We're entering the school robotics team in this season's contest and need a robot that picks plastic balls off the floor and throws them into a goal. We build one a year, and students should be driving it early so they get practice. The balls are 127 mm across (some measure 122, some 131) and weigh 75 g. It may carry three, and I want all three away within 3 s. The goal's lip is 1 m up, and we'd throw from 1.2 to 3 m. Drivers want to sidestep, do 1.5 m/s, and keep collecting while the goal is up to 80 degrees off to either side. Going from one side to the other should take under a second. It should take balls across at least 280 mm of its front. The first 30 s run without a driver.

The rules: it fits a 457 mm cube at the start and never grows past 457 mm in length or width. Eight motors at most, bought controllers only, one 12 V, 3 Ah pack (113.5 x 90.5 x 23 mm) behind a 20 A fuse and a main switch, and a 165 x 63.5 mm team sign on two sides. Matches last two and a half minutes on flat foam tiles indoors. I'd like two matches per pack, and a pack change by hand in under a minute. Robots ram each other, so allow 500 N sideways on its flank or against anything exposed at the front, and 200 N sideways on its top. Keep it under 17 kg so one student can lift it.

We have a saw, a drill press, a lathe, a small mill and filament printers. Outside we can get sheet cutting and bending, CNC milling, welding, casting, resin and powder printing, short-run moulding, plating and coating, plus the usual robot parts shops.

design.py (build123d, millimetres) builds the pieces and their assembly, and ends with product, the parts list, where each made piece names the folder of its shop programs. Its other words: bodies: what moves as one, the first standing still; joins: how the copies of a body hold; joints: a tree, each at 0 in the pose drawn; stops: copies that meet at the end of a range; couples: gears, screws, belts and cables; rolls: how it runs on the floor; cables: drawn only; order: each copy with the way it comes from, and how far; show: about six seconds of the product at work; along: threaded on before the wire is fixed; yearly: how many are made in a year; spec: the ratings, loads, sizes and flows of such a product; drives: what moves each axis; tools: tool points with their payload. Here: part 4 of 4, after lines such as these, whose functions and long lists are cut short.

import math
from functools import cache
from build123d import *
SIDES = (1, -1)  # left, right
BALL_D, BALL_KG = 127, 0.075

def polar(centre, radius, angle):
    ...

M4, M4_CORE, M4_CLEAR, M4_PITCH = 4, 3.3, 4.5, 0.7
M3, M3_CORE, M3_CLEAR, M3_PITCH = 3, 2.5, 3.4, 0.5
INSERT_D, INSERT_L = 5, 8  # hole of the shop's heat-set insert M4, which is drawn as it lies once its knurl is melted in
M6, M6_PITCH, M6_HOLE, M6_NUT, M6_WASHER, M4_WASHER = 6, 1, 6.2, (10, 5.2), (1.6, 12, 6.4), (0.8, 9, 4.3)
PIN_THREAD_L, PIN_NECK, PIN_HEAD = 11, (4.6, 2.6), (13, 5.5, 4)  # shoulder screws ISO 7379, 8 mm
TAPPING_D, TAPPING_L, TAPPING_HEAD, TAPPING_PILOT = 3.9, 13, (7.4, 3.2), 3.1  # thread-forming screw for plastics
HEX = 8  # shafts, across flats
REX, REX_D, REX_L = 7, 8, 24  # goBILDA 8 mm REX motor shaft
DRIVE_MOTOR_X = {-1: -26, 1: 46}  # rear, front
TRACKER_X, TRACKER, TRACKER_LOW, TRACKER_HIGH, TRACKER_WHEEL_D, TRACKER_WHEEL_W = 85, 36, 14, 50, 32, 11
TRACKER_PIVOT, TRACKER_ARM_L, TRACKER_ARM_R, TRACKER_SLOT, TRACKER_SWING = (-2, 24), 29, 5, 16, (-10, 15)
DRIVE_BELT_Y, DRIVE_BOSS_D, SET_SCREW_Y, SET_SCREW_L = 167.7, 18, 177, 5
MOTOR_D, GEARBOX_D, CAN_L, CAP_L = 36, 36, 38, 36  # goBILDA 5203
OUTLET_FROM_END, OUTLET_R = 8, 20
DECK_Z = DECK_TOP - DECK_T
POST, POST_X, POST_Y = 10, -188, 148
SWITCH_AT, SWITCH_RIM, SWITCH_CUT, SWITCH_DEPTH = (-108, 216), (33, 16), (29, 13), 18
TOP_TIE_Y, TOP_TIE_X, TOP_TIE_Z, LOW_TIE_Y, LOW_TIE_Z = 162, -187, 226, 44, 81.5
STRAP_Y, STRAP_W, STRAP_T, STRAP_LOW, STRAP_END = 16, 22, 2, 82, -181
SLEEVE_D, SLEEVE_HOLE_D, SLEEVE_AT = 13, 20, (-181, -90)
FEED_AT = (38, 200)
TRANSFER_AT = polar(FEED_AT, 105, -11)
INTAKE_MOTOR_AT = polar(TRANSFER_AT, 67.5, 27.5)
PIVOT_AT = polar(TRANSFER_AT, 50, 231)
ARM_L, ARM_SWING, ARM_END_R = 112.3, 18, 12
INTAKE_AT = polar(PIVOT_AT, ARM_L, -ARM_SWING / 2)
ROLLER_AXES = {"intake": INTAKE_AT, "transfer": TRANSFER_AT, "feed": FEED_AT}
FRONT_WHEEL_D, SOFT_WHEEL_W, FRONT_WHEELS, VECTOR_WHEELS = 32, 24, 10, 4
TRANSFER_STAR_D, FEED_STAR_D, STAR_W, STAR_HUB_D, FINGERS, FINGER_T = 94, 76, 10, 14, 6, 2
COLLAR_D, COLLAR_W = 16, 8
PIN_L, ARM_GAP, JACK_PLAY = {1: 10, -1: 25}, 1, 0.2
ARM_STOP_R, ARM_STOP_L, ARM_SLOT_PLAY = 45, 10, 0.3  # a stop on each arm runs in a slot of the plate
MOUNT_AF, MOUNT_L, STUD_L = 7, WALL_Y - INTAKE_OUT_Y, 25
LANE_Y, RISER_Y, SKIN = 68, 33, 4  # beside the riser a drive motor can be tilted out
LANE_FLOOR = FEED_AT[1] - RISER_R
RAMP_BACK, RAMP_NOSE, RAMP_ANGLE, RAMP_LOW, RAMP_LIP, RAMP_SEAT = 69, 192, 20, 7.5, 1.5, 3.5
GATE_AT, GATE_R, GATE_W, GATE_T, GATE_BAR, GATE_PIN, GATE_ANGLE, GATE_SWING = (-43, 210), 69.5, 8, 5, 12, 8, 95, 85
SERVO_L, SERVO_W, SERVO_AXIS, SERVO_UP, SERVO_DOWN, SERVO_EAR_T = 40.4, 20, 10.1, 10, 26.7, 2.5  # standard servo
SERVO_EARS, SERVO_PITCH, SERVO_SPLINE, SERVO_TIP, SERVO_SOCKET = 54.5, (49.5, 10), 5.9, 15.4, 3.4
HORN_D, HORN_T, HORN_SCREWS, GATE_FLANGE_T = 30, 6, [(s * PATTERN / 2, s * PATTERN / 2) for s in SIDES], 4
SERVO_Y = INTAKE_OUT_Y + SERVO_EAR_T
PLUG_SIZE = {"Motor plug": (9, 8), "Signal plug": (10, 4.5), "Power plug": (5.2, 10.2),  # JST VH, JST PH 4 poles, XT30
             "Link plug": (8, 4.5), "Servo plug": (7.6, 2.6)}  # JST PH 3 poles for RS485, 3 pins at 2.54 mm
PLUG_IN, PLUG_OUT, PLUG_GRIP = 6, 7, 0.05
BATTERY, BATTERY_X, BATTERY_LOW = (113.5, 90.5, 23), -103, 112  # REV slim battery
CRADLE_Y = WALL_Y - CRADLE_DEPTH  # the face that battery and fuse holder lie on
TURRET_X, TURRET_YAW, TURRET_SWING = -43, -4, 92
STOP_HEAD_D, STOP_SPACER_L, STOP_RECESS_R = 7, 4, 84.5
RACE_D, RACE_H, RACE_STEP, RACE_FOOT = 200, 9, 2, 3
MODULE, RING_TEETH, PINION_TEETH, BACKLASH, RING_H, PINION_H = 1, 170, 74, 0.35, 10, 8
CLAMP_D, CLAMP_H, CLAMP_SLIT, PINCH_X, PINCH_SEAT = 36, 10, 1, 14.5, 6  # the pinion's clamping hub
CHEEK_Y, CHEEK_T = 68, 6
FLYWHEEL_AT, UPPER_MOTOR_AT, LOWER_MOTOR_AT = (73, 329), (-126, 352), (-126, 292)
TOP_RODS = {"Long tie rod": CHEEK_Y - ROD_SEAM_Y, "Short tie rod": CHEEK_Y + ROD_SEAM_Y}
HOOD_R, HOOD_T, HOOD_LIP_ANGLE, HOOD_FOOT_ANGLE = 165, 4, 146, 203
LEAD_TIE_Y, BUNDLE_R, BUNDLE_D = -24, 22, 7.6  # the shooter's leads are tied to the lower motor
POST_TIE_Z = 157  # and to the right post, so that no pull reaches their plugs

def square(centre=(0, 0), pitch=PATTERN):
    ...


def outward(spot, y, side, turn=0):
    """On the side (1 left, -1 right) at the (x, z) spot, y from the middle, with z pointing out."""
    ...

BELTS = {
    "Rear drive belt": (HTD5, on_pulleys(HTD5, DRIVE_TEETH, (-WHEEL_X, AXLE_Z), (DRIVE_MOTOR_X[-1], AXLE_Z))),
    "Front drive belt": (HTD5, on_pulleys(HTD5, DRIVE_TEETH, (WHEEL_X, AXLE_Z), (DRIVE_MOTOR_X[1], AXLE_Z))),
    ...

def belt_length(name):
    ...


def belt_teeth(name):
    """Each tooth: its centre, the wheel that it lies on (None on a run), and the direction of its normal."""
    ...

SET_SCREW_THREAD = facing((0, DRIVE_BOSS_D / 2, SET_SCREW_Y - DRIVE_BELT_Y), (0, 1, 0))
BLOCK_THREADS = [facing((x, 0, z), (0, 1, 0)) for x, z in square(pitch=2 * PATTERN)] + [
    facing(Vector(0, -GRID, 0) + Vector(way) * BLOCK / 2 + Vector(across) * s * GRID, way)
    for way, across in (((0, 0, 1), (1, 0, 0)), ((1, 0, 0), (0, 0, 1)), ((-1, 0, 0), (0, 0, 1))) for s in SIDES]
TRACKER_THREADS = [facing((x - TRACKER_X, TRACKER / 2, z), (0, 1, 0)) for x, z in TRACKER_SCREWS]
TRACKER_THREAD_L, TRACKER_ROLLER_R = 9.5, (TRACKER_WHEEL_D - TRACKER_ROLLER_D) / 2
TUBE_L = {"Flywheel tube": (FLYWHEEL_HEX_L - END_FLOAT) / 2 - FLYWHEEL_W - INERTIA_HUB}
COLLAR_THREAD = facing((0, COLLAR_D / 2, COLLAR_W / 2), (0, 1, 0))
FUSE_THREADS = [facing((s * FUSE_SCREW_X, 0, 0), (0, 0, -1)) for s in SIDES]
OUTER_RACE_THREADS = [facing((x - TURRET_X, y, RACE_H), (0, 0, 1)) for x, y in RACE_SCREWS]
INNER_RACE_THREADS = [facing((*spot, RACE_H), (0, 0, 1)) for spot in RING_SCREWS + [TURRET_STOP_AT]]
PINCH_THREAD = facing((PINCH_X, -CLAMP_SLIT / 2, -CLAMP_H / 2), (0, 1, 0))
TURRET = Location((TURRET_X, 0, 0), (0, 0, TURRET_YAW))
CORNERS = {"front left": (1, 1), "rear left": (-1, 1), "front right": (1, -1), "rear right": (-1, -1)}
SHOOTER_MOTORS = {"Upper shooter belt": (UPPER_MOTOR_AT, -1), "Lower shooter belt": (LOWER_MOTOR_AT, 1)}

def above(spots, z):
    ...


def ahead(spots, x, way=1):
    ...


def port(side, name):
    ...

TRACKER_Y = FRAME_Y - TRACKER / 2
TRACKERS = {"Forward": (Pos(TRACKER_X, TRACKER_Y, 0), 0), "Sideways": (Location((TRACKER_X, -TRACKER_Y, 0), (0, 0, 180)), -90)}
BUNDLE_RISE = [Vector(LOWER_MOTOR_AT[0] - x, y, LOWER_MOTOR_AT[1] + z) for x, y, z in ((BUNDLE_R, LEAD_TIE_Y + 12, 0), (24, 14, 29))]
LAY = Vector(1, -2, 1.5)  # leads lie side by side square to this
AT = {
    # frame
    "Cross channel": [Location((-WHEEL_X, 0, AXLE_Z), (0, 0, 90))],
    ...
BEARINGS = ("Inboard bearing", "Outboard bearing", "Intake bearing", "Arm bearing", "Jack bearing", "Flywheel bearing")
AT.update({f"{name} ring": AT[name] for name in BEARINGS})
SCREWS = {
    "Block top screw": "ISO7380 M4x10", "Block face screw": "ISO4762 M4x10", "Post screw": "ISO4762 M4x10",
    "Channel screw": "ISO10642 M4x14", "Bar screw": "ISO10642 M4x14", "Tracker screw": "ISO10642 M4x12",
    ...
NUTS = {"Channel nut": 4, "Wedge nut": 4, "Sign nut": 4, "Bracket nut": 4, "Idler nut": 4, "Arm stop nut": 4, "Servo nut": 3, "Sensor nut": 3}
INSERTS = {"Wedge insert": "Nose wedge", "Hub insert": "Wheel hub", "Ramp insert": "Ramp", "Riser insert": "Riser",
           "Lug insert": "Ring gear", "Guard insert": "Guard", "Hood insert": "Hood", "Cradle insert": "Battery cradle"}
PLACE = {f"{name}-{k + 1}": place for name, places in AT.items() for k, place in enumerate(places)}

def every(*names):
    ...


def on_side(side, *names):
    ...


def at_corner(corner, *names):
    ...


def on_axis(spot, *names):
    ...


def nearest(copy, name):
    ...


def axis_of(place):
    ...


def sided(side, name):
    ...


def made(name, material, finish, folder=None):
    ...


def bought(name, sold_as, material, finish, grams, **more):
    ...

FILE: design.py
def threads(places, depth, d=M4, pitch=M4_PITCH):
    return [{"male": False, "d": d, "pitch": pitch, "from": list(p.position), "to": list((p * Pos(0, 0, -depth)).position)} for p in places]


ALUMINIUM, ACETAL = "aluminium 6061-T6", "acetal (POM)"
STEEL, TOUGH_STEEL, ZINC_SHEET = "free-cutting steel 11SMnPb30", "alloy steel 42CrMo4", "galvanised steel DX51D"
MOTORS = {  # name as sold, grams of the gearbox
    "Drive": ("goBILDA 5203 planetary gear motor 13.7:1, 12 V, 435 rpm, stall 1.8 N m at 9.2 A, with encoder", 185),
    "Turret": ("goBILDA 5203 planetary gear motor 19.2:1, 12 V, 312 rpm, stall 2.4 N m at 9.2 A, with encoder", 185),
    "Intake": ("goBILDA 5203 planetary gear motor 13.7:1, 12 V, 435 rpm, stall 1.8 N m at 9.2 A, encoder", 185),
    "Shooter": ("goBILDA 5203 motor 1:1, 12 V, 6000 rpm, stall 0.14 N m at 9.2 A, encoder", 100),
}
MECANUM, TURNTABLE = "mecanum wheel 104 mm, ten rollers, goBILDA pattern", "aluminium turntable ball bearing 200 x 150"
TRACKER_UNIT = "odometry pod, sprung, 32 mm omni wheel with encoder, 3.3 V"
SERVO, SWITCH = "hobby servo standard 60 g, digital, 180 deg, 4.8 to 6 V, 2 N m", "rocker switch 33 x 16, snap-in, 1-pole, 12 V 20 A"
FLYWHEEL, IDLER = "traction wheel 96 x 32, 8 mm hex bore, 30A tread", "smooth idler pulley 16 x 8 with ball bearings, 4 mm bore"
PIECES = {}
for entry in [
    *[made(name, ALUMINIUM, "black paint") for name in (
        "Outer plate", "Left inner plate", "Right inner plate", "Left intake plate", "Right intake plate", "Intake arm", "Hub panel")],
    *[made(name, ALUMINIUM, "aluminium") for name in ("Standoff", "Arm rod", "Cross bar", "Post", "Corner block", *TUBE_L)],
    *[made(name, ALUMINIUM, "black paint") for name in ("Tie rod", *TOP_RODS)],
    *[made(name, STEEL, "blackened steel") for name in ("Feed shaft", "Flywheel shaft", "Wheel axle")],
    made("Roller shaft", TOUGH_STEEL, "blackened steel"),
    made("Inertia disc", STEEL, "nickel"),
    made("Idler bracket", ZINC_SHEET, "zinc steel"),
    *[made(name, ACETAL, "white plastic") for name in ("Left wall", "Right wall", "Deck", "Left cheek", "Right cheek", "Left lane wall", "Right lane wall")],
    made("Rear door", ACETAL, "#d9dde6 plastic"),
    *[made(name, "PETG", "black plastic") for name in ("Nose wedge", "Battery cradle")],
    *[made(name, "PETG", "#e3c48a plastic") for name in ("Sign holder", "Ramp", "Riser", "Left guide", "Right guide")],
    *[made(name, "PA12", "white plastic") for name in ("Ring gear", "Pinion", "Hood", "Guard", "Gate")],
    *[made(name, "PA12", "black plastic") for name in (
        "Wheel hub", "Roller pulley", "Transfer pulley", "Jack pulley", "Intake motor pulley", "Flywheel pulley", "Shooter motor pulley")],
    {name: {"bought": size, "finish": "zinc steel"} for name, size in SCREWS.items()},
    {name: {"bought": f"ISO10511 M{d}"} for name, d in NUTS.items()},
    {name: {"bought": f"INSERT M4x{INSERT_L}"} for name in INSERTS},
    {"Pin nut": {"bought": "ISO4032 M6"}, "Pin washer": {"bought": "ISO7089 M6"}, "Drive pulley washer": {"bought": "ISO7089 M4"}},
    *[bought(name, f"shoulder screw 8 x {PIN_L[side]}, M6, ISO 7379, 12.9", "steel", "blackened steel", grams,
             threads=[{"male": True, "d": M6, "pitch": M6_PITCH, "from": [0, 0, -PIN_NECK[1]], "to": [0, 0, -PIN_THREAD_L]}])
      for name, side, grams in (("Jack pin", -1, 17), ("Arm pin", 1, 11))],
    bought("Intake spacer", f"hexagon standoff M4 x {MOUNT_L}, female-female, {MOUNT_AF} across flats", "aluminium", "aluminium", 2.8,
           threads=threads([Pos(0, 0, MOUNT_L)], MOUNT_L)),
    bought("Drive pulley", "timing pulley HTD 5M, 24 teeth, 9 wide, flanged, 8 mm REX bore, with set screw thread", "aluminium", "black paint", 33,
           threads=threads([SET_SCREW_THREAD], (DRIVE_BOSS_D - REX) / 2)),
    bought("Star collar", "shaft collar 16 x 8, 8 mm hex bore, with set screw thread", "aluminium", "aluminium", 3,
           threads=threads([COLLAR_THREAD], (COLLAR_D - HEX) / 2)),
    bought("Pinion hub", "clamping hub, 8 mm REX bore, four M4 on 16 mm", "aluminium", "aluminium", 23,
           threads=threads(above(square(), 0), CLAMP_H) + threads([PINCH_THREAD], 9)),
    *[bought(name + part, "flanged ball bearing F688ZZ 8 x 16 x 5", "bearing steel", "steel", grams) for name in BEARINGS for part, grams in (("", 3), (" ring", 1.4))],
    *[bought(name, f"aluminium round spacer M4 x {length}, plain, outside 8", "aluminium", finish, round(0.097 * length, 1)) for name, length, finish in (
        ("Riser spacer", LANE_Y - RISER_Y, "aluminium"), ("Turret stop spacer", STOP_SPACER_L, "aluminium"),
        ("Arm stop", ARM_STOP_L, "aluminium"), ("Race spacer", RACE_FOOT, "black paint"))],
    {"Gate pin screw": {"bought": f"TAPPING {TAPPING_D}x{TAPPING_L}", "finish": "zinc steel"}},
    bought("Gate washer", "large or penny washer ISO7093 M4, 12 x 1, zinc steel", "mild steel", "zinc steel", 0.8),
    bought("Arm washer", "shaft spacer 8 x 10 x 1", "aluminium", "aluminium", 0.1),
    bought("Bearing shim", "shim washer DIN 988 16 x 22 x 0.5", "steel", "steel", 0.7),
    bought("Cross channel", "goBILDA 1120 U-channel, 8 hole, 216 mm", "aluminium", "aluminium", 135),
    bought("Side channel", "goBILDA 1120 U-channel, 3 hole, 96 mm", "aluminium", "aluminium", 62),
    bought("End block", "goBILDA quad block pattern mount", "aluminium", "aluminium", 40, threads=threads(BLOCK_THREADS, 10)),
    *[part for name, (sold_as, grams) in MOTORS.items() for part in (
        bought(f"{name} motor gearbox", sold_as, "steel", "#3d444b paint", grams, threads=threads(above(square(), 0), 10)),
        bought(f"{name} motor can", sold_as, "steel", "#e6d200 paint", 170),
        bought(f"{name} motor encoder", sold_as, "steel and pa66", "#2b2b2d plastic", 70),
        bought(f"{name} motor shaft", sold_as, "stainless steel", "steel", 11, threads=threads([Pos(0, 0, REX_L)], 10)))],
    bought("Wheel core", MECANUM, "pa66", "black plastic", 40),
    bought("Wheel roller", MECANUM, "rubber", "black rubber", 9),
    *[bought(f"{hand} wheel disc", MECANUM, "steel", "#e8c400 paint", 40) for hand in ("Left-hand", "Right-hand")],
    *[bought(f"{hand} wheel pins", MECANUM, "steel", "zinc steel", 36) for hand in ("Left-hand", "Right-hand")],
    *[bought(f"{way} tracker pod", TRACKER_UNIT, "pa66", "black plastic", 55, threads=threads(TRACKER_THREADS, TRACKER_THREAD_L)) for way in TRACKERS],
    *[bought(f"{way} tracker wheel", TRACKER_UNIT, "pa66 and steel", "grey plastic", 10) for way in TRACKERS],
    bought("Tracker arm", TRACKER_UNIT, "aluminium", "aluminium", 10),
    bought("Tracker roller", TRACKER_UNIT, "rubber", "black rubber", 0.3),
    *[bought(name, f"timing belt HTD {profile['pitch']}M, {profile['width']} wide, endless, {profile['pitch'] * len(belt_teeth(name))} long", "rubber", "black rubber",
             round(belt_length(name) * profile["width"] * profile["pitch"] / 1450, 1), flexible=True) for name, (profile, _) in BELTS.items()],
    bought("Intake wheel", f"compliant wheel {FRONT_WHEEL_D} x {SOFT_WHEEL_W}, 35A, 8 mm hex bore", "silicone", "grey rubber", 12),
    *[bought(name, f"compliant star, six fingers, {STAR_W} wide, 90A, 8 mm hex bore, trimmed to {d}", "TPU", "grey rubber", grams)
      for name, d, grams in (("Transfer star", TRANSFER_STAR_D, 7), ("Feed star", FEED_STAR_D, 6))],
    *[bought(f"{hand} vector wheel", f"vectored intake wheel 32 x 24, {hand.lower()}-hand, 8 mm hex bore", "TPU", "grey plastic", 11) for hand in ("Left", "Right")],
    bought("Servo case", SERVO, "pa6, glass-filled", "black plastic", 58),
    bought("Servo output", SERVO, "brass", "brass", 2, threads=threads([Pos(0, 0, SERVO_TIP)], 7, M3, M3_PITCH)),
    bought("Servo horn", "round servo horn, 25-tooth spline, four M4 on 16 mm", "aluminium", "aluminium", 10, threads=threads(above(square(), 0), HORN_T)),
    bought("Colour sensor", "colour and distance sensor, I2C, 3.3 V", "ABS", "black plastic", 8),
    bought("Switch housing", SWITCH, "pa66", "black plastic", 8),
    bought("Switch rocker", SWITCH, "pa66", "black plastic", 2),
    bought("Control hub", "REV Control Hub, controller with four motor drivers, 12 V, 10 A a motor", "ABS", "black plastic", 230),
    bought("Expansion hub", "REV Expansion Hub, controller with four motor drivers, 12 V, 10 A a motor", "ABS", "black plastic", 205),
    bought("Motor plug", "JST VH plug, 2 poles, 10 A", "pa66", "white plastic", 1),
    bought("Signal plug", "JST PH plug, 4 poles, 2 A", "pa66", "white plastic", 0.5),
    bought("Link plug", "JST PH plug, 3 poles, 2 A", "pa66", "white plastic", 0.4),
    bought("Servo plug", "servo plug, 3 poles at 2.54 mm, 3 A", "pa66", "black plastic", 0.4),
    *[bought(name, "XT30 plug, 2 poles, 30 A", "pa66", "yellow plastic", 1.5) for name in ("Power plug", "Fuse plug")],
    bought("Fuse holder", "blade fuse holder with XT30 sockets, 30 A", "pa66 and brass", "black plastic", 16, threads=threads(FUSE_THREADS, 9)),
    bought("Fuse", "ATO blade fuse 20 A", "PC", "yellow plastic", 1.5),
    bought("Battery", "REV slim battery, NiMH 12 V 3000 mAh, ten cells", "steel and PVC", "black plastic", 567),
    bought("Battery strap", "hook-and-loop strap 22 x 300", "fabric", "black fabric", 4, flexible=True),
    bought("Door strap", "hook-and-loop strap 22 x 420, with a self-adhesive hook pad", "fabric", "black fabric", 6, flexible=True),
    bought("Hood facing", "self-adhesive cloth tape", "fabric", "black fabric", 2, flexible=True),
    *[bought(name, "cable tie 2.5 x 100, nylon, 80 N", "pa66", "#1fa060 plastic", 0.3, flexible=True) for name in ("Corner tie", "Low tie")],
    *[bought(name, "cable tie 2.5 x 100, nylon, 80 N", "pa66", f"{colour} plastic", 0.3, flexible=True)
      for name, colour in (("Post tie", "black"), ("Bundle tie", "yellow"))],
    bought("Lead tie", "cable tie 2.5 x 200, nylon, 80 N", "pa66", "black plastic", 0.5, flexible=True),
    bought("Outer race", TURNTABLE, "aluminium", "aluminium", 175, threads=threads(OUTER_RACE_THREADS, RACE_H)),
    bought("Inner race", TURNTABLE, "aluminium", "aluminium", 150, threads=threads(INNER_RACE_THREADS, RACE_H)),
    bought("Flywheel core", FLYWHEEL, "pa66", "#d8d2c4 plastic", 80),
    bought("Flywheel tread", FLYWHEEL, "rubber", "black rubber", 70),
    bought("Idler sleeve", IDLER, "steel", "steel", 4),
    bought("Idler roller", IDLER, "aluminium", "black paint", 4),
]:
    PIECES.update(entry)

# ================================================================ what moves
MECANUM_PARTS = ("Wheel core", "Left-hand wheel disc", "Right-hand wheel disc", "Left-hand wheel pins", "Right-hand wheel pins")
MECANUM_ROLLERS = {f"{c} roller {k + 1}": (c, copy) for c in CORNERS for k, copy in enumerate(at_corner(c, "Wheel roller"))}
ROLLER_PARTS = ("Left vector wheel", "Right vector wheel", "Intake wheel", "Transfer star", "Feed star", "Star collar")
TRACKER_SIDES = {"forward tracker": 1, "sideways tracker": -1}
CROSS_ROLLERS = {f"{name} roller {k + 1}": (name, copy) for name, side in TRACKER_SIDES.items() for k, copy in enumerate(on_side(side, "Tracker roller"))}
SHOOTER_SIDES = {"upper motor": -1, "lower motor": 1}


def collar_screws(spot):
    return [nearest(collar, "Collar screw") for collar in on_axis(spot, "Star collar")]


def motor_case(name):
    return [f"{name} motor {part}" for part in ("gearbox", "can", "encoder")]


BODIES = {
    "chassis": ["Cross channel-1"],
    **{f"{c} wheel": at_corner(c, "Wheel axle", "Wheel hub", "Hub insert", "Wheel screw", "Inboard bearing ring", "Outboard bearing ring", *MECANUM_PARTS) for c in CORNERS},
    **{name: [copy] for name, (_, copy) in {**MECANUM_ROLLERS, **CROSS_ROLLERS}.items()},
    **{f"{c} motor": at_corner(c, "Drive motor shaft", "Drive pulley", "Drive set screw", "Drive pulley washer", "Drive pulley screw") for c in CORNERS},
    **{name: on_axis(spot, "Roller shaft", "Feed shaft", "Intake bearing ring", "Arm bearing ring", "Roller pulley", "Transfer pulley", "Intake pulley screw", *ROLLER_PARTS)
       + collar_screws(spot) for name, spot in ROLLER_AXES.items()},
    "intake arm": on_axis(PIVOT_AT, "Arm bearing") + on_axis(INTAKE_AT, "Arm bearing")
    + every("Intake arm", "Arm rod", "Arm screw", "Arm stop", "Arm stop screw", "Arm stop nut", "Intake belt"),
    "jack": every("Jack pulley", "Jack bearing"),
    "intake motor": on_axis(INTAKE_MOTOR_AT, "Intake motor shaft", "Intake motor pulley", "Intake pulley screw"),
    "gate": every("Gate", "Servo output", "Servo horn", "Horn screw", "Gate screw", "Gate washer", "Gate pin screw"),
    "forward tracker": every("Forward tracker wheel"),
    "sideways tracker": every("Sideways tracker wheel"),
    **{f"{name} arm": on_side(side, "Tracker arm") for name, side in TRACKER_SIDES.items()},
    "switch": every("Switch rocker"),
    "pinion": every("Pinion", "Pinion hub", "Pinch screw", "Pinion screw", "Turret motor shaft"),
    "turret": every("Inner race", "Ring gear", "Ring screw", "Lug insert", "Guard", "Guard foot screw", "Guard insert", "Left cheek", "Right cheek", "Hood",
                    "Turret stop spacer", "Turret stop screw", *TOP_RODS, "Rod stud", "Bundle tie",
                    "Hood facing", "Hood insert", "Tie rod", "Cheek screw", "Shooter motor screw", *motor_case("Shooter"), *SHOOTER_MOTORS, "Flywheel bearing",
                    "Lead tie", "Idler bracket", "Bracket screw", "Bracket nut", "Idler sleeve", "Idler screw", "Idler nut"),
    "flywheel": every("Flywheel shaft", "Flywheel bearing ring", "Flywheel core", "Flywheel tread", "Inertia disc", "Flywheel tube", "Flywheel pulley", "Flywheel screw"),
    **{name: on_side(side, "Shooter motor shaft", "Shooter motor pulley", "Shooter pulley screw") for name, side in SHOOTER_SIDES.items()},
    "idler": every("Idler roller"),
}
LEFT, UPWARD, FORWARD = [0, 1, 0], [0, 0, 1], [1, 0, 0]
RIGHT, DOWNWARD, BACK = [0, -1, 0], [0, 0, -1], [-1, 0, 0]
ACROSS = axis_of(TURRET * outward((0, 0), 0, 1))
TURRET_RANGE = [-TURRET_SWING - TURRET_YAW, TURRET_SWING - TURRET_YAW]


def hinge(body, axis, on="chassis", **more):
    return {"name": body, "type": "hinge", "on": on, "moves": body, "at": list(PLACE[BODIES[body][0]].position), "axis": axis, **more}


JOINTS = [
    *[hinge(f"{c} {part}", LEFT) for c in CORNERS for part in ("wheel", "motor")],
    *[hinge(name, axis_of(PLACE[copy]), f"{c} wheel") for name, (c, copy) in MECANUM_ROLLERS.items()],
    *[hinge(name, LEFT) for name in ("transfer", "feed", "jack", "intake motor")],
    hinge("intake arm", RIGHT, range=[0, ARM_SWING], holds_by="load"),
    hinge("intake", LEFT, "intake arm"),
    *[hinge(f"{name} arm", axis, range=list(TRACKER_SWING), holds_by="load", lifted=True) for name, axis in zip(TRACKER_SIDES, (RIGHT, FORWARD))],
    *[hinge(name, axis, f"{name} arm") for name, axis in zip(TRACKER_SIDES, (LEFT, FORWARD))],
    *[hinge(name, axis_of(PLACE[copy]), wheel) for name, (wheel, copy) in CROSS_ROLLERS.items()],
    hinge("gate", RIGHT, range=[0, GATE_SWING]),
    hinge("switch", UPWARD, range=[0, 15], holds_by=["Switch rocker-1", "Switch housing-1"]),
    hinge("turret", UPWARD, range=TURRET_RANGE),
    hinge("pinion", UPWARD),
    *[hinge(name, ACROSS, "turret") for name in ("flywheel", *SHOOTER_SIDES, "idler")],
]


def drive_belt(corner):
    end, side = CORNERS[corner]
    return on_side(side, "Front drive belt" if end > 0 else "Rear drive belt")[0]


def belted(follows, drive, follower, driver, belt, **more):
    return {"follows": follows, "drive": drive, "between": [follower, driver], "belt": belt, **more}


COUPLES = [
    *[belted(f"{c} motor", f"{c} wheel", *at_corner(c, "Drive pulley", "Wheel hub"), drive_belt(c)) for c in CORNERS],
    belted("intake motor", "transfer", "Intake motor pulley-1", "Transfer pulley-1", "Motor belt-1"),
    belted("feed", "transfer", "Roller pulley-2", "Transfer pulley-1", "Feed belt-1"),
    belted("jack", "transfer", "Jack pulley-1", "Transfer pulley-2", "Transfer belt-1"),
    belted("intake", "jack", "Roller pulley-1", "Jack pulley-1", "Intake belt-1"),
    {"follows": "pinion", "drive": "turret", "ratio": -RING_TEETH / PINION_TEETH, "between": ["Pinion-1", "Ring gear-1"]},
    *[belted(name, "flywheel", *on_side(side, "Shooter motor pulley", "Flywheel pulley", *SHOOTER_MOTORS)) for name, side in SHOOTER_SIDES.items()],
    belted("idler", "flywheel", "Idler roller-1", *on_side(-1, "Flywheel pulley"), "Upper shooter belt-1", crossed=True),
]
STOPS = [
    *[{"joint": "intake arm", "at": end, "between": ["Arm stop-1", "Left intake plate-1"]} for end in (0, ARM_SWING)],
    *[{"joint": "turret", "at": end, "between": ["Turret stop screw-1", "Deck-1"]} for end in TURRET_RANGE],
]
TURRET_RATIO = RING_TEETH / PINION_TEETH
DRIVES = [
    *[{"joint": f"{c} wheel", "by": at_corner(c, "Drive motor gearbox", "Drive motor shaft"), "rated": 0.45, "peak": 1.7, "speed": 435 * 6} for c in CORNERS],
    {"joint": "transfer", "by": every("Intake motor gearbox", "Intake motor shaft"), "rated": 0.45, "peak": 1.7, "speed": 435 * 6},
    {"joint": "gate", "by": every("Servo case", "Servo output"), "rated": 0.65, "peak": 2, "speed": 375},
    {"joint": "turret", "by": every("Turret motor gearbox", "Turret motor shaft"), "rated": 1.3, "peak": 5.2, "speed": round(312 * 6 / TURRET_RATIO)},
    {"joint": "flywheel", "by": on_side(-1, "Shooter motor gearbox", "Shooter motor shaft"), "rated": 0.035, "peak": 0.14, "speed": 6000 * 6},
    {"joint": "lower motor", "by": on_side(1, "Shooter motor gearbox", "Shooter motor shaft"), "rated": 0.035, "peak": 0.14, "speed": 6000 * 6},
]
JOINS = [
    # knurled brass inserts are melted in, not pressed cold
    *[[copy, nearest(copy, host), "press"] for name, host in INSERTS.items() for copy in every(name)],
    *[[copy, plate, "press"] for s in SIDES for name, plate in (
        ("Inboard bearing", sided(s, "inner plate")), ("Outboard bearing", *on_side(s, "Outer plate")), ("Intake bearing", sided(s, "intake plate")),
        ("Arm bearing", *on_side(s, "Intake arm")), ("Flywheel bearing", sided(s, "cheek"))) for copy in on_side(s, name)],
    *[[copy, "Jack pulley-1", "press"] for copy in every("Jack bearing")],
    ["Pinion hub-1", "Turret motor shaft-1", "clamp"],
    # plugs and fuse hold by their sprung contacts and latches and pull out by hand
    *[[copy, hub, "press"] for s, hub in ((1, "Control hub-1"), (-1, "Expansion hub-1")) for copy in on_side(s, *PLUG_SIZE)],
    *[[copy, "Fuse holder-1", "press"] for copy in every("Fuse", "Fuse plug")],
    ["Switch housing-1", "Right wall-1", "snap"],
    ["Hood facing-1", "Hood-1", "glue"],
    *[["Battery strap-1", other, "tie"] for other in every("Battery", "Battery cradle")],
    ["Door strap-1", "Cross channel-1", "glue"],  # only the hook pad is stuck down; the strap peels off it
    *[[tie, other, "tie"] for tie in every("Corner tie", "Door strap") for other in every("Rear door", "Deck")],
    ["Low tie-1", "Cross channel-1", "tie"],
    ["Post tie-1", *on_side(-1, "Post"), "tie"],
    ["Lead tie-1", nearest("Lead tie-1", "Shooter motor encoder"), "tie"],
]


# ================================================================ order of assembly
def put(copies, way=None, travel=40):
    return [{"put": copies, **({"from": way, "travel": travel} if way else {})}]


def singly(copies, way, travel=40):
    return [step for copy in copies for step in put([copy], way, travel)]


def along_axes(copies, travel=30, sense=1):
    """Screws, nuts, inserts and the like, each the way its own axis points."""
    ways = {}
    for copy in copies:
        ways.setdefault(tuple(sense * v + 0 for v in axis_of(PLACE[copy])), []).append(copy)
    return [step for way, alike in ways.items() for step in put(alike, list(way), travel)]


def bench(name, steps, way, travel=40):
    return [{"group": name, "steps": steps}, *put([f"@{name}"], way, travel)]


def tied(copies):
    return [{"put": [copy], "in_place": "tied"} for copy in copies]


def looped(belt):
    # an endless belt is laid round its flanged pulley while that is loose, and goes on with it
    return [{"put": [belt], "in_place": "wound"}]


def belt_set(belt, pulleys, way):
    return bench(belt, put(pulleys) + looped(belt), way)

def times(way, factor):
    return [factor * v + 0 for v in way]


def motor(name, index=0):
    return [every(part)[index] for part in (*motor_case(name), f"{name} motor shaft")]


def bearings(side, name):
    return [step for copy in on_side(side, name) for step in along_axes([copy, nearest(copy, f"{name} ring")], 12, -1)]


def inner_plate_steps(side):
    out = times(LEFT, side)
    motors = [step for k, (_, s) in enumerate(CORNERS.values()) if s == side for step in put(motor("Drive", k), times(out, -1))]
    wedge = bench(f"wedge {side}", put(on_side(side, "Nose wedge")) + along_axes(on_side(side, "Wedge insert")), out, 60)
    return bench(f"inner plate {side}", put([sided(side, "inner plate")]) + put(on_side(side, "Bearing shim"), out) + bearings(side, "Inboard bearing")
                 + motors + along_axes(on_side(side, "Drive motor screw")) + wedge + along_axes(on_side(side, "Wedge screw"))
                 + along_axes(on_side(side, "Wedge nut"), 10), out, 130)


def wheel_steps(corner):
    out = times(LEFT, CORNERS[corner][1])
    steps = (put(at_corner(corner, "Wheel hub")) + along_axes(at_corner(corner, "Hub insert")) + put(at_corner(corner, *MECANUM_PARTS, "Wheel roller"), out, 50)
             + along_axes(at_corner(corner, "Wheel screw")))
    return (belt_set(drive_belt(corner), at_corner(corner, "Drive pulley"), out) + put(at_corner(corner, "Drive pulley washer"), out)
            + along_axes(at_corner(corner, "Drive pulley screw", "Drive set screw")) + put(at_corner(corner, "Wheel axle"), out)
            + bench(f"{corner} wheel", steps, out, 70))


def pod_steps(side):
    out = times(LEFT, side)
    return (bench(f"outer plate {side}", put(on_side(side, "Outer plate")) + bearings(side, "Outboard bearing"), out)
            + along_axes(on_side(side, "Outer plate screw")))


def roller_steps(spot):
    stack = sorted(on_axis(spot, *ROLLER_PARTS), key=lambda copy: PLACE[copy].position.Y + axis_of(PLACE[copy])[1])
    return put(on_axis(spot, "Roller shaft", "Feed shaft"), LEFT) + singly(stack, LEFT, 300) + along_axes(collar_screws(spot))


def arm_steps(side):
    return put(on_side(side, "Intake arm")) + bearings(side, "Arm bearing")


def intake_steps():
    gate = (put(every("Servo case", "Servo output"), RIGHT) + along_axes(every("Servo screw")) + along_axes(every("Servo nut")) + put(every("Servo horn"), LEFT)
            + along_axes(every("Horn screw")) + put(every("Gate"), LEFT) + along_axes(every("Gate screw"), 20))
    left_plate = put(every("Left intake plate")) + bearings(1, "Intake bearing") + put(motor("Intake"), RIGHT) + along_axes(every("Intake motor screw"))
    arms = (arm_steps(-1) + roller_steps(INTAKE_AT) + put(every("Arm rod"), LEFT) + bench("left arm", arm_steps(1), LEFT) + along_axes(every("Arm screw")))
    jack = put(every("Jack pulley")) + bearings(-1, "Jack bearing") + looped("Transfer belt-1")
    return (put(every("Right intake plate")) + bearings(-1, "Intake bearing") + gate + roller_steps(TRANSFER_AT) + roller_steps(FEED_AT)
            + bench("left intake plate", left_plate, LEFT, 130) + along_axes(every("Gate washer")) + along_axes(every("Gate pin screw"))
            + along_axes(every("Corner block")) + along_axes(every("Corner screw"), 20)
            + along_axes(every("Transfer pulley")) + along_axes(every("Pin washer")) + bench("arms", arms, FORWARD, 140)
            + put(every("Arm washer"), RIGHT) + bench("jack", jack, RIGHT) + along_axes(every("Jack pin", "Arm pin"), 45) + along_axes(every("Pin nut"), 15)
            + along_axes(every("Arm stop")) + along_axes(every("Arm stop screw")) + along_axes(every("Arm stop nut"), 10)
            + belt_set("Intake belt-1", ["Roller pulley-1"], RIGHT) + belt_set("Motor belt-1", ["Intake motor pulley-1"], LEFT)
            + belt_set("Feed belt-1", ["Roller pulley-2"], LEFT) + along_axes(every("Intake pulley screw")))


def cheek_steps(side):
    index = [s for _, s in SHOOTER_MOTORS.values()].index(side)
    return (put([sided(side, "cheek")]) + bearings(side, "Flywheel bearing") + put(motor("Shooter", index), times(ACROSS, -side))
            + along_axes(on_side(side, "Shooter motor screw")))


FROM_RIGHT, AIM = times(ACROSS, -1), axis_of(TURRET * ahead([(0, 0)], 0)[0])
FLYWHEEL_STACK = [on_side(1, "Flywheel tube"), on_side(1, "Inertia disc"), on_side(1, "Flywheel core", "Flywheel tread"),
                  on_side(-1, "Flywheel core", "Flywheel tread"), on_side(-1, "Inertia disc"), on_side(-1, "Flywheel tube")]
# power, link, and the motors and encoders of the four wheels
DRIVE_PLUGS = every("Power plug", "Link plug") + [f"{kind}-{k}" for kind in ("Motor plug", "Signal plug") for k in (1, 2, 7, 8)]
ORDER = [
    # rear frame and electrics
    *put(every("Cross channel")), *put(every("End block"), DOWNWARD, 60), *along_axes(every("Block top screw")),
    *[step for s in SIDES for step in put(on_side(s, "Side channel"), times(LEFT, s))],
    *[{"put": [copy], "path": [times(axis_of(PLACE[copy]), 15), times(DOWNWARD, 70)]} for copy in every("Block face screw")],
    *put(every("Post"), UPWARD), *along_axes(every("Post screw"), 60),
    *put(every("Hub panel"), FORWARD), *along_axes(every("Panel screw")),
    *put(every("Control hub", "Expansion hub"), BACK, 80), *along_axes(every("Hub screw"), 70),
    # inner plates, cross bars and tracking pods
    *inner_plate_steps(1), *inner_plate_steps(-1), *along_axes(every("Channel screw")),
    *[{"put": [copy], "path": [times(axis_of(PLACE[copy]), 8), times(DOWNWARD, 70)]} for copy in every("Channel nut")],
    *put(every("Cross bar"), DOWNWARD), *along_axes(every("Bar screw")),
    *[step for way, side in zip(TRACKERS, SIDES)
      for step in put(every(f"{way} tracker pod", f"{way} tracker wheel") + on_side(side, "Tracker arm", "Tracker roller"), DOWNWARD, 60)],
    *along_axes(every("Tracker screw")),
    # ball lane
    *bench("lane", put(every("Left lane wall")) + put(on_side(1, "Riser spacer"), RIGHT)
           + bench("riser", put(every("Riser")) + along_axes(every("Riser insert")), FORWARD, 200)
           + bench("ramp", put(every("Ramp")) + along_axes(every("Ramp insert")), RIGHT)
           + put(on_side(-1, "Riser spacer"), RIGHT)
           + bench("right lane wall", put(every("Right lane wall")) + put(every("Colour sensor"), RIGHT) + along_axes(every("Sensor screw")) + along_axes(every("Sensor nut")), RIGHT)
           + along_axes(every("Ramp screw", "Riser screw"), 50), UPWARD, 260),
    *along_axes(every("Foot screw", "Ramp foot screw")), *put(every("Left guide", "Right guide"), UPWARD, 120), *along_axes(every("Guide screw"), 100),
    # walls
    *bench("left wall", put(every("Battery cradle")) + along_axes(every("Cradle insert")) + put(every("Fuse holder"), LEFT) + along_axes(every("Fuse holder screw"))
           + put(every("Left wall"), LEFT) + along_axes(every("Cradle screw")), UPWARD, 180),
    *put(every("Right wall"), UPWARD, 180),
    *[step for s in SIDES for step in put(on_side(s, "Standoff"), times(LEFT, s))],
    *along_axes(every("Standoff screw"), 20), *along_axes(every("Intake mount stud")), *along_axes(every("Intake spacer"), 12),
    # drive pods, switch and drive plugs; battery and fuse go in, and are changed, by hand from the left. Now the base can be driven
    *[step for corner in CORNERS for step in wheel_steps(corner)], *pod_steps(1), *pod_steps(-1),
    *put(every("Switch housing", "Switch rocker"), RIGHT), *along_axes(DRIVE_PLUGS, 60), *tied(every("Low tie")),
    *put(every("Battery"), LEFT), *tied(every("Battery strap")), *along_axes(every("Fuse plug", "Fuse")),
    # intake and sign holders; the lead from fuse to switch is off its tab while the intake drops in
    *bench("intake", intake_steps(), UPWARD, 160), *along_axes(every("Intake mount screw"), 20),
    *along_axes(every("Sign holder")), *along_axes(every("Sign screw")),
    *[{"put": [copy], "path": [times(axis_of(PLACE[copy]), 8), *([times(FORWARD, 70)] if PLACE[copy].position.X > 0 else [times(FORWARD, 22), times(UPWARD, 70)])]}
      for copy in every("Sign nut")],
    # deck and turret
    *bench("deck", put(every("Deck")) + put(every("Race spacer"), UPWARD) + put(every("Outer race", "Inner race"), UPWARD) + along_axes(every("Race screw"))
           + along_axes(every("Turret stop spacer")) + along_axes(every("Turret stop screw"))
           + put(motor("Turret"), DOWNWARD) + along_axes(every("Turret motor screw")), UPWARD, 140),
    *along_axes(every("Deck screw")),
    *bench("ring gear", put(every("Ring gear")) + along_axes(every("Lug insert")), UPWARD), *along_axes(every("Ring screw")),
    *bench("guard", put(every("Guard")) + along_axes(every("Guard insert")), UPWARD), *along_axes(every("Guard foot screw")),
    *bench("pinion", put(every("Pinion hub")) + put(every("Pinion"), UPWARD) + along_axes(every("Pinion screw")), UPWARD), *along_axes(every("Pinch screw")),
    {"group": "left cheek", "steps": cheek_steps(1) + bench(
        "flywheel", put(every("Flywheel shaft")) + [step for parts in FLYWHEEL_STACK for step in put(parts, FROM_RIGHT, 180)], FROM_RIGHT, 200)},
    {"put": ["@left cheek"], "path": [times(AIM, -5), times(UPWARD, 140)]},
    *bench("hood", put(every("Hood")) + along_axes(every("Hood insert")) + put(every("Hood facing"), times(AIM, -1)), FROM_RIGHT, 160),
    *bench("top rod", put(every("Long tie rod")) + along_axes(every("Rod stud")) + put(every("Short tie rod"), FROM_RIGHT), FROM_RIGHT, 160),
    *put(every("Tie rod"), FROM_RIGHT, 160), *along_axes(on_side(1, "Cheek screw")),
    *bench("right cheek", cheek_steps(-1) + put(every("Idler bracket"), FROM_RIGHT) + along_axes(every("Bracket screw", "Idler screw"))
           + put(every("Idler sleeve", "Idler roller"), FROM_RIGHT) + along_axes(every("Bracket nut", "Idler nut")), FROM_RIGHT, 160),
    *along_axes(on_side(-1, "Cheek screw")),
    *[step for belt, (_, side) in SHOOTER_MOTORS.items()
      for step in belt_set(*every(belt), on_side(side, "Flywheel pulley", "Shooter motor pulley"), times(ACROSS, side))],
    *along_axes(every("Flywheel screw", "Shooter pulley screw")),
    # the other plugs, and the door
    *along_axes([copy for copy in every(*PLUG_SIZE) if copy not in DRIVE_PLUGS], 60), *tied(every("Lead tie", "Bundle tie", "Post tie")),
    *put(every("Rear door"), BACK), *tied(every("Corner tie", "Door strap")),
]

# ================================================================ cables
WIRE_D, POWER_D, CORE_WIRE_D, SIGNAL_D, BEND_R = 2, 3, 1.2, 2.4, 10  # 18, 14 and 22 AWG, four cores in a sheath
DROP_X, DUCT_Z, CROSS_X = -179, 82, -190  # leads drop behind the hubs and run forward under them
SLACK_X, SLACK_Z, SLEEVE_END_Z = -187, 105, 135  # the shooter's leads hang in a loop that the turret draws on
SLEEVE_LOOP = [(-161, -100, 261), (-135, -116, 279), (-112, -122, 301), (-96, -118, 318), (-103, -101, 322), (-133, -92, 306), (-158, -86, 297)]
SLEEVE_STILL = 4  # points of the sleeve that stay with the deck


def point_on(place, *local):
    return (place * Pos(*local)).position


def route(*corners):
    """Points and directions of a lead that runs straight from corner to corner and rounds each."""
    points = [Vector(corner) for corner in corners]
    runs = [b - a for a, b in zip(points, points[1:])]
    room = [run.length / (1.02 if k in (0, len(runs) - 1) else 2.05) for k, run in enumerate(runs)]
    path = [(points[0], runs[0].normalized())]
    for k, corner in enumerate(points[1:-1]):
        before, after = runs[k].normalized(), runs[k + 1].normalized()
        reach = min(max(BEND_R * math.tan(math.radians(before.get_angle(after)) / 2), 6), room[k], room[k + 1])
        path += [(corner - before * reach, before), (corner + after * reach, after)]
    return path + [(points[-1], runs[-1].normalized())]


def cable(d, colour, path, shift=(0, 0), turret_from=None):
    """shift lays it beside its path; from the point turret_from on, it turns with the turret."""
    through = []
    for k, (point, way) in enumerate(path):
        across = way.cross(LAY).normalized()
        body = "turret" if turret_from is not None and k >= turret_from else "chassis"
        through.append([body, [round(v, 2) for v in point + across * shift[0] + way.cross(across) * shift[1]], [round(v, 3) for v in way]])
    return {"d": d, "finish": f"{colour} plastic", "through": through}


def pair(d, path):
    return [cable(d, colour, path, (s * d / 2, 0)) for colour, s in (("red", 1), ("black", -1))]


def plug(side, name, x=DROP_X):
    """The back of a hub's plug, and the first corner behind it."""
    back = point_on(port(side, name), 0, 0, PLUG_OUT)
    return [back, (x, back.Y, back.Z)]


def duct(side, name, lane):
    """From a plug, down its own lane and forward through the panel's waist."""
    back, corner = plug(side, name)
    return [back, corner, (DROP_X, side * lane, back.Z - 22), (DROP_X, side * lane, DUCT_Z)]


def outlet(name, index, across, reach=12):
    """The last corner before a motor's terminals, and these."""
    cap = AT[f"{name} motor encoder"][index]
    return [point_on(cap, r, across, OUTLET_FROM_END - CAP_L) for r in (OUTLET_R + reach, OUTLET_R)]


def drive_route(corner, kind):
    end, side = CORNERS[corner]
    number = (end > 0) if side > 0 else 3 - (end > 0)
    lane = {"motor": 120 + 5 * (end > 0), "encoder": 92 - 4 * (end > 0)}[kind]
    last, terminal = outlet("Drive", list(CORNERS).index(corner), end * side * (4 if kind == "motor" else -4))
    return route(*duct(side, f"{kind} {number:d}", lane), (last.X, side * lane, DUCT_Z), (last.X, side * (lane - 8), last.Z), last, terminal)


def tracker_route(side):
    over = (TRACKER_X, side * (TRACKER_Y - 12))
    return route(*duct(side, "encoder 2" if side > 0 else "encoder 1", 84), (DRIVE_MOTOR_X[1] - 20, side * 84, DUCT_Z), (*over, DUCT_Z), (*over, TRACKER_HIGH))


def sleeve_path():
    """From under the deck, in a loop, into the right cheek."""
    mouth = point_on(TURRET, LOWER_MOTOR_AT[0], -CHEEK_Y, LOWER_MOTOR_AT[1])
    points = [Vector(*SLEEVE_AT, DECK_Z), *map(Vector, SLEEVE_LOOP), mouth]
    hanging = [(Vector(SLACK_X, SLEEVE_AT[1], z), Vector(UPWARD)) for z in (SLEEVE_END_Z, DECK_Z - 45)]
    return [*hanging, (points[0], Vector(UPWARD)), *[(b, (c - a).normalized()) for a, b, c in zip(points, points[1:], points[2:])], (mouth, Vector(ACROSS))]


def shooter_lead(d, colour, name, index, across, shift):
    """From the right hub through the sleeve and the tie to a shooter motor."""
    sleeve = sleeve_path()
    back, corner = plug(-1, name, SLACK_X)
    post, loop_y, turn_z = (POST_X, POST / 2 + BUNDLE_D / 2 - POST_Y), SLEEVE_AT[1] - 24, POST_TIE_Z - 14
    below_deck = route(back, corner, (*post, back.Z), (*post, turn_z), (SLACK_X, loop_y, turn_z), (SLACK_X, loop_y, SLACK_Z),
                       (SLACK_X, SLEEVE_AT[1], SLACK_Z), sleeve[0][0])[:-1]
    u, z = LOWER_MOTOR_AT
    inside = [(u, 9 - CHEEK_Y, z), (u - BUNDLE_R, -48, z), BUNDLE_RISE[0], BUNDLE_RISE[1] - (0, 26 * index, 0)]
    path = below_deck + sleeve + route(sleeve[-1][0], *[point_on(TURRET, *corner) for corner in inside], *outlet("Shooter", index, across, 10))[1:]
    return cable(d, colour, path, shift, len(below_deck) + SLEEVE_STILL)


FUSE_OUT, FUSE_IN = (point_on(place, 0, 0, PLUG_OUT) for place in sorted(AT["Fuse plug"], key=lambda place: place.position.X))
SWITCH_IN, SWITCH_OUT = (point_on(AT["Switch housing"][0], s * 6, 0, -SWITCH_DEPTH - 8) for s in SIDES)
BATTERY_LEAD = Vector(FUSE_IN.X, CRADLE_Y + BATTERY[2], FUSE_IN.Z - 28)
LOOP_Y, LOOP_X, RISE_Y = 164, -145, 140  # the leads at the battery loop out under the deck's edge
MAIN_X, MAIN_Z, SWITCH_Y = -176.5, 78.7, -104  # the main lead runs along the cross channel, under its tie
MAIN_LEAD = [FUSE_OUT, *[(x, y, FUSE_OUT.Z) for x, y in ((FUSE_OUT.X, LOOP_Y), (LOOP_X, LOOP_Y), (LOOP_X, RISE_Y), (MAIN_X, RISE_Y))], (MAIN_X, RISE_Y, DUCT_Z),
             (MAIN_X, LOW_TIE_Y + 6, MAIN_Z), (MAIN_X, LOW_TIE_Y - 6, MAIN_Z), (MAIN_X, STRAP_Y + STRAP_W / 2, DUCT_Z)]
SERVO_LEAD = Vector(GATE_AT[0] - SERVO_AXIS, 4 - SERVO_Y - SERVO_DOWN, GATE_AT[1] - SERVO_W / 4)
SENSOR_LEAD = point_on(AT["Colour sensor"][0], 0, -8, 8)

# Rails: 12 V from the NiMH pack (3 Ah) through the 20 A fuse and the rocker switch, which is the stop and cuts every drive, to the
#   Expansion hub and on to the Control hub, on XT30 plugs and 14 AWG. The hubs make 5 V (2 A) for the servo and 3.3 V (0.5 A) for sensors.
# Motors stall at 9.2 A; each has a 10 A driver, a JST VH plug and a pair of 18 AWG. Encoders and sensors have four cores on JST PH.
# Control hub (left): motor and encoder 0 rear left, 1 front left, 3 turret; motor 2 intake; encoder 2 forward tracker.
# Expansion hub (right): motor and encoder 3 rear right, 2 front right, 0 upper shooter; motor 1 lower shooter; encoder 1 sideways tracker;
#   I2C port: colour sensor; servo port (3 pins): gate. An RS485 link on 3-pole JST PH joins the hubs.
# The shooter's leads share the braided sleeve. There are no brakes and no fans.
# The eight encoder ports are all taken, so the encoders of the intake motor and the lower shooter motor stay unplugged.
CABLES = [
    *pair(POWER_D, route(BATTERY_LEAD, (FUSE_IN.X, LOOP_Y, BATTERY_LEAD.Z), (FUSE_IN.X, LOOP_Y, FUSE_IN.Z), FUSE_IN)),
    cable(POWER_D, "red", route(*MAIN_LEAD, (MAIN_X, SWITCH_Y, DUCT_Z), (SWITCH_IN.X, SWITCH_Y, DUCT_Z), (SWITCH_IN.X, SWITCH_Y, SWITCH_IN.Z), SWITCH_IN),
          (POWER_D / 2, 0)),
    cable(POWER_D, "red", route(SWITCH_OUT, (SWITCH_OUT.X, -116, SWITCH_OUT.Z), (SWITCH_OUT.X, -116, 192), (SWITCH_OUT.X, -137, 178), (DROP_X, -135, 200),
                                *plug(-1, "power in", -186)[::-1]), (POWER_D / 2, 0)),
    cable(POWER_D, "black", route(*MAIN_LEAD, (MAIN_X, -40, DUCT_Z), (CROSS_X, -104, 96), *plug(-1, "power in", CROSS_X)[::-1]), (-POWER_D / 2, 0)),
    *pair(POWER_D, route(*plug(-1, "power out", CROSS_X), *plug(1, "power in", CROSS_X)[::-1])),
    cable(SIGNAL_D, "grey", route(*plug(-1, "link"), (DROP_X, -30, 108), (DROP_X, 30, 108), *plug(1, "link")[::-1])),
    *[lead for corner in CORNERS for lead in pair(WIRE_D, drive_route(corner, "motor"))],
    *[cable(SIGNAL_D, "blue", drive_route(corner, "encoder")) for corner in CORNERS],
    *[cable(SIGNAL_D, "blue", tracker_route(side)) for side in SIDES],
    *pair(WIRE_D, route(*duct(1, "motor 2", 100), (20, 100, DUCT_Z), (INTAKE_MOTOR_AT[0] - 12, 100, 184), *outlet("Intake", 0, 0, 8))),
    *pair(WIRE_D, route(*plug(1, "motor 3"), (-174, 70, 215), *outlet("Turret", 0, 5, 34))),
    cable(SIGNAL_D, "blue", route(*plug(1, "encoder 3"), (-170, 70, 200), *outlet("Turret", 0, 0, 40))),
    *[cable(CORE_WIRE_D, colour, route(*duct(-1, "servo", 130), (SERVO_LEAD.X - 22, -130, DUCT_Z), (SERVO_LEAD.X - 22, SERVO_LEAD.Y, 125),
                                       SERVO_LEAD - (22, 0, 0), SERVO_LEAD), (k * CORE_WIRE_D, 0))
      for colour, k in (("brown", -1), ("red", 0), ("orange", 1))],
    cable(SIGNAL_D, "grey", route(*duct(-1, "i2c", 77), (-50, -77, DUCT_Z), (SENSOR_LEAD.X, SENSOR_LEAD.Y, 110), SENSOR_LEAD)),
    *[shooter_lead(WIRE_D, colour, f"motor {index}", index, 4 + s, (s * WIRE_D / 2, (2 * index - 1) * 2.4))
      for index in (0, 1) for colour, s in (("red", 1), ("black", -1))],
    shooter_lead(SIGNAL_D, "blue", "encoder 0", 0, -4, (0, 0)),
    cable(SLEEVE_D, "white", sleeve_path(), turret_from=SLEEVE_STILL),
]

product = {
    "name": "FTC competition robot with intake and turret shooter",
    "yearly": 1,
    "pieces": PIECES,
    "bodies": BODIES,
    "joins": JOINS,
    "joints": JOINTS,
    "stops": STOPS,
    "couples": COUPLES,
    "drives": DRIVES,
    "rolls": {"along": FORWARD, "wheels": [*[[f"{c} wheel", *at_corner(c, "Wheel roller")] for c in CORNERS], ["forward tracker", *on_side(1, "Tracker roller")],
                                           ["sideways tracker roller 1", on_side(-1, "Tracker roller")[0]]]},
    "tools": [{"on": "Hood-1", "at": list((TURRET * outward(polar(FLYWHEEL_AT, HOOD_R - BALL_D / 2, HOOD_LIP_ANGLE), 0, 1)).position), "payload_kg": BALL_KG},
              {"on": "Ramp-1", "at": [RAMP_BACK, 0, LANE_FLOOR + BALL_D / 2], "payload_kg": 3 * BALL_KG}],
    "cables": CABLES,
    "order": ORDER,
    "show": [
        {"move": {"roll": 250, "transfer": 900, "intake arm": 10}, "seconds": 1.1},
        {"move": {"roll": 350, "transfer": 1440, "intake arm": 0}, "seconds": 0.6},
        {"move": {"turret": -65, "flywheel": 1080}, "seconds": 1.2},
        {"move": {"gate": GATE_SWING, "transfer": 2160, "flywheel": 2520}, "seconds": 0.8},
        {"move": {"turret": 35, "transfer": 3240, "flywheel": 4680}, "seconds": 1.2},
        {"move": {"roll": 0, "turret": 0, "gate": 0, "flywheel": 5400}, "seconds": 1.4},
    ],
    "spec": {"grams": 13000,
             "size": [453, 440, 423], "volts": 12,  # inside the 457 mm cube, also with the turret turned and the front roller lifted
             "loads": [{"on": "Outer plate-2", "newtons": 500, "way": LEFT},  # rammed by another robot
                       {"on": "Deck-1", "newtons": 200, "way": LEFT},
                       {"on": "Hood-1", "newtons": 100, "way": BACK}]},  # a ball squeezed by the flywheel
}
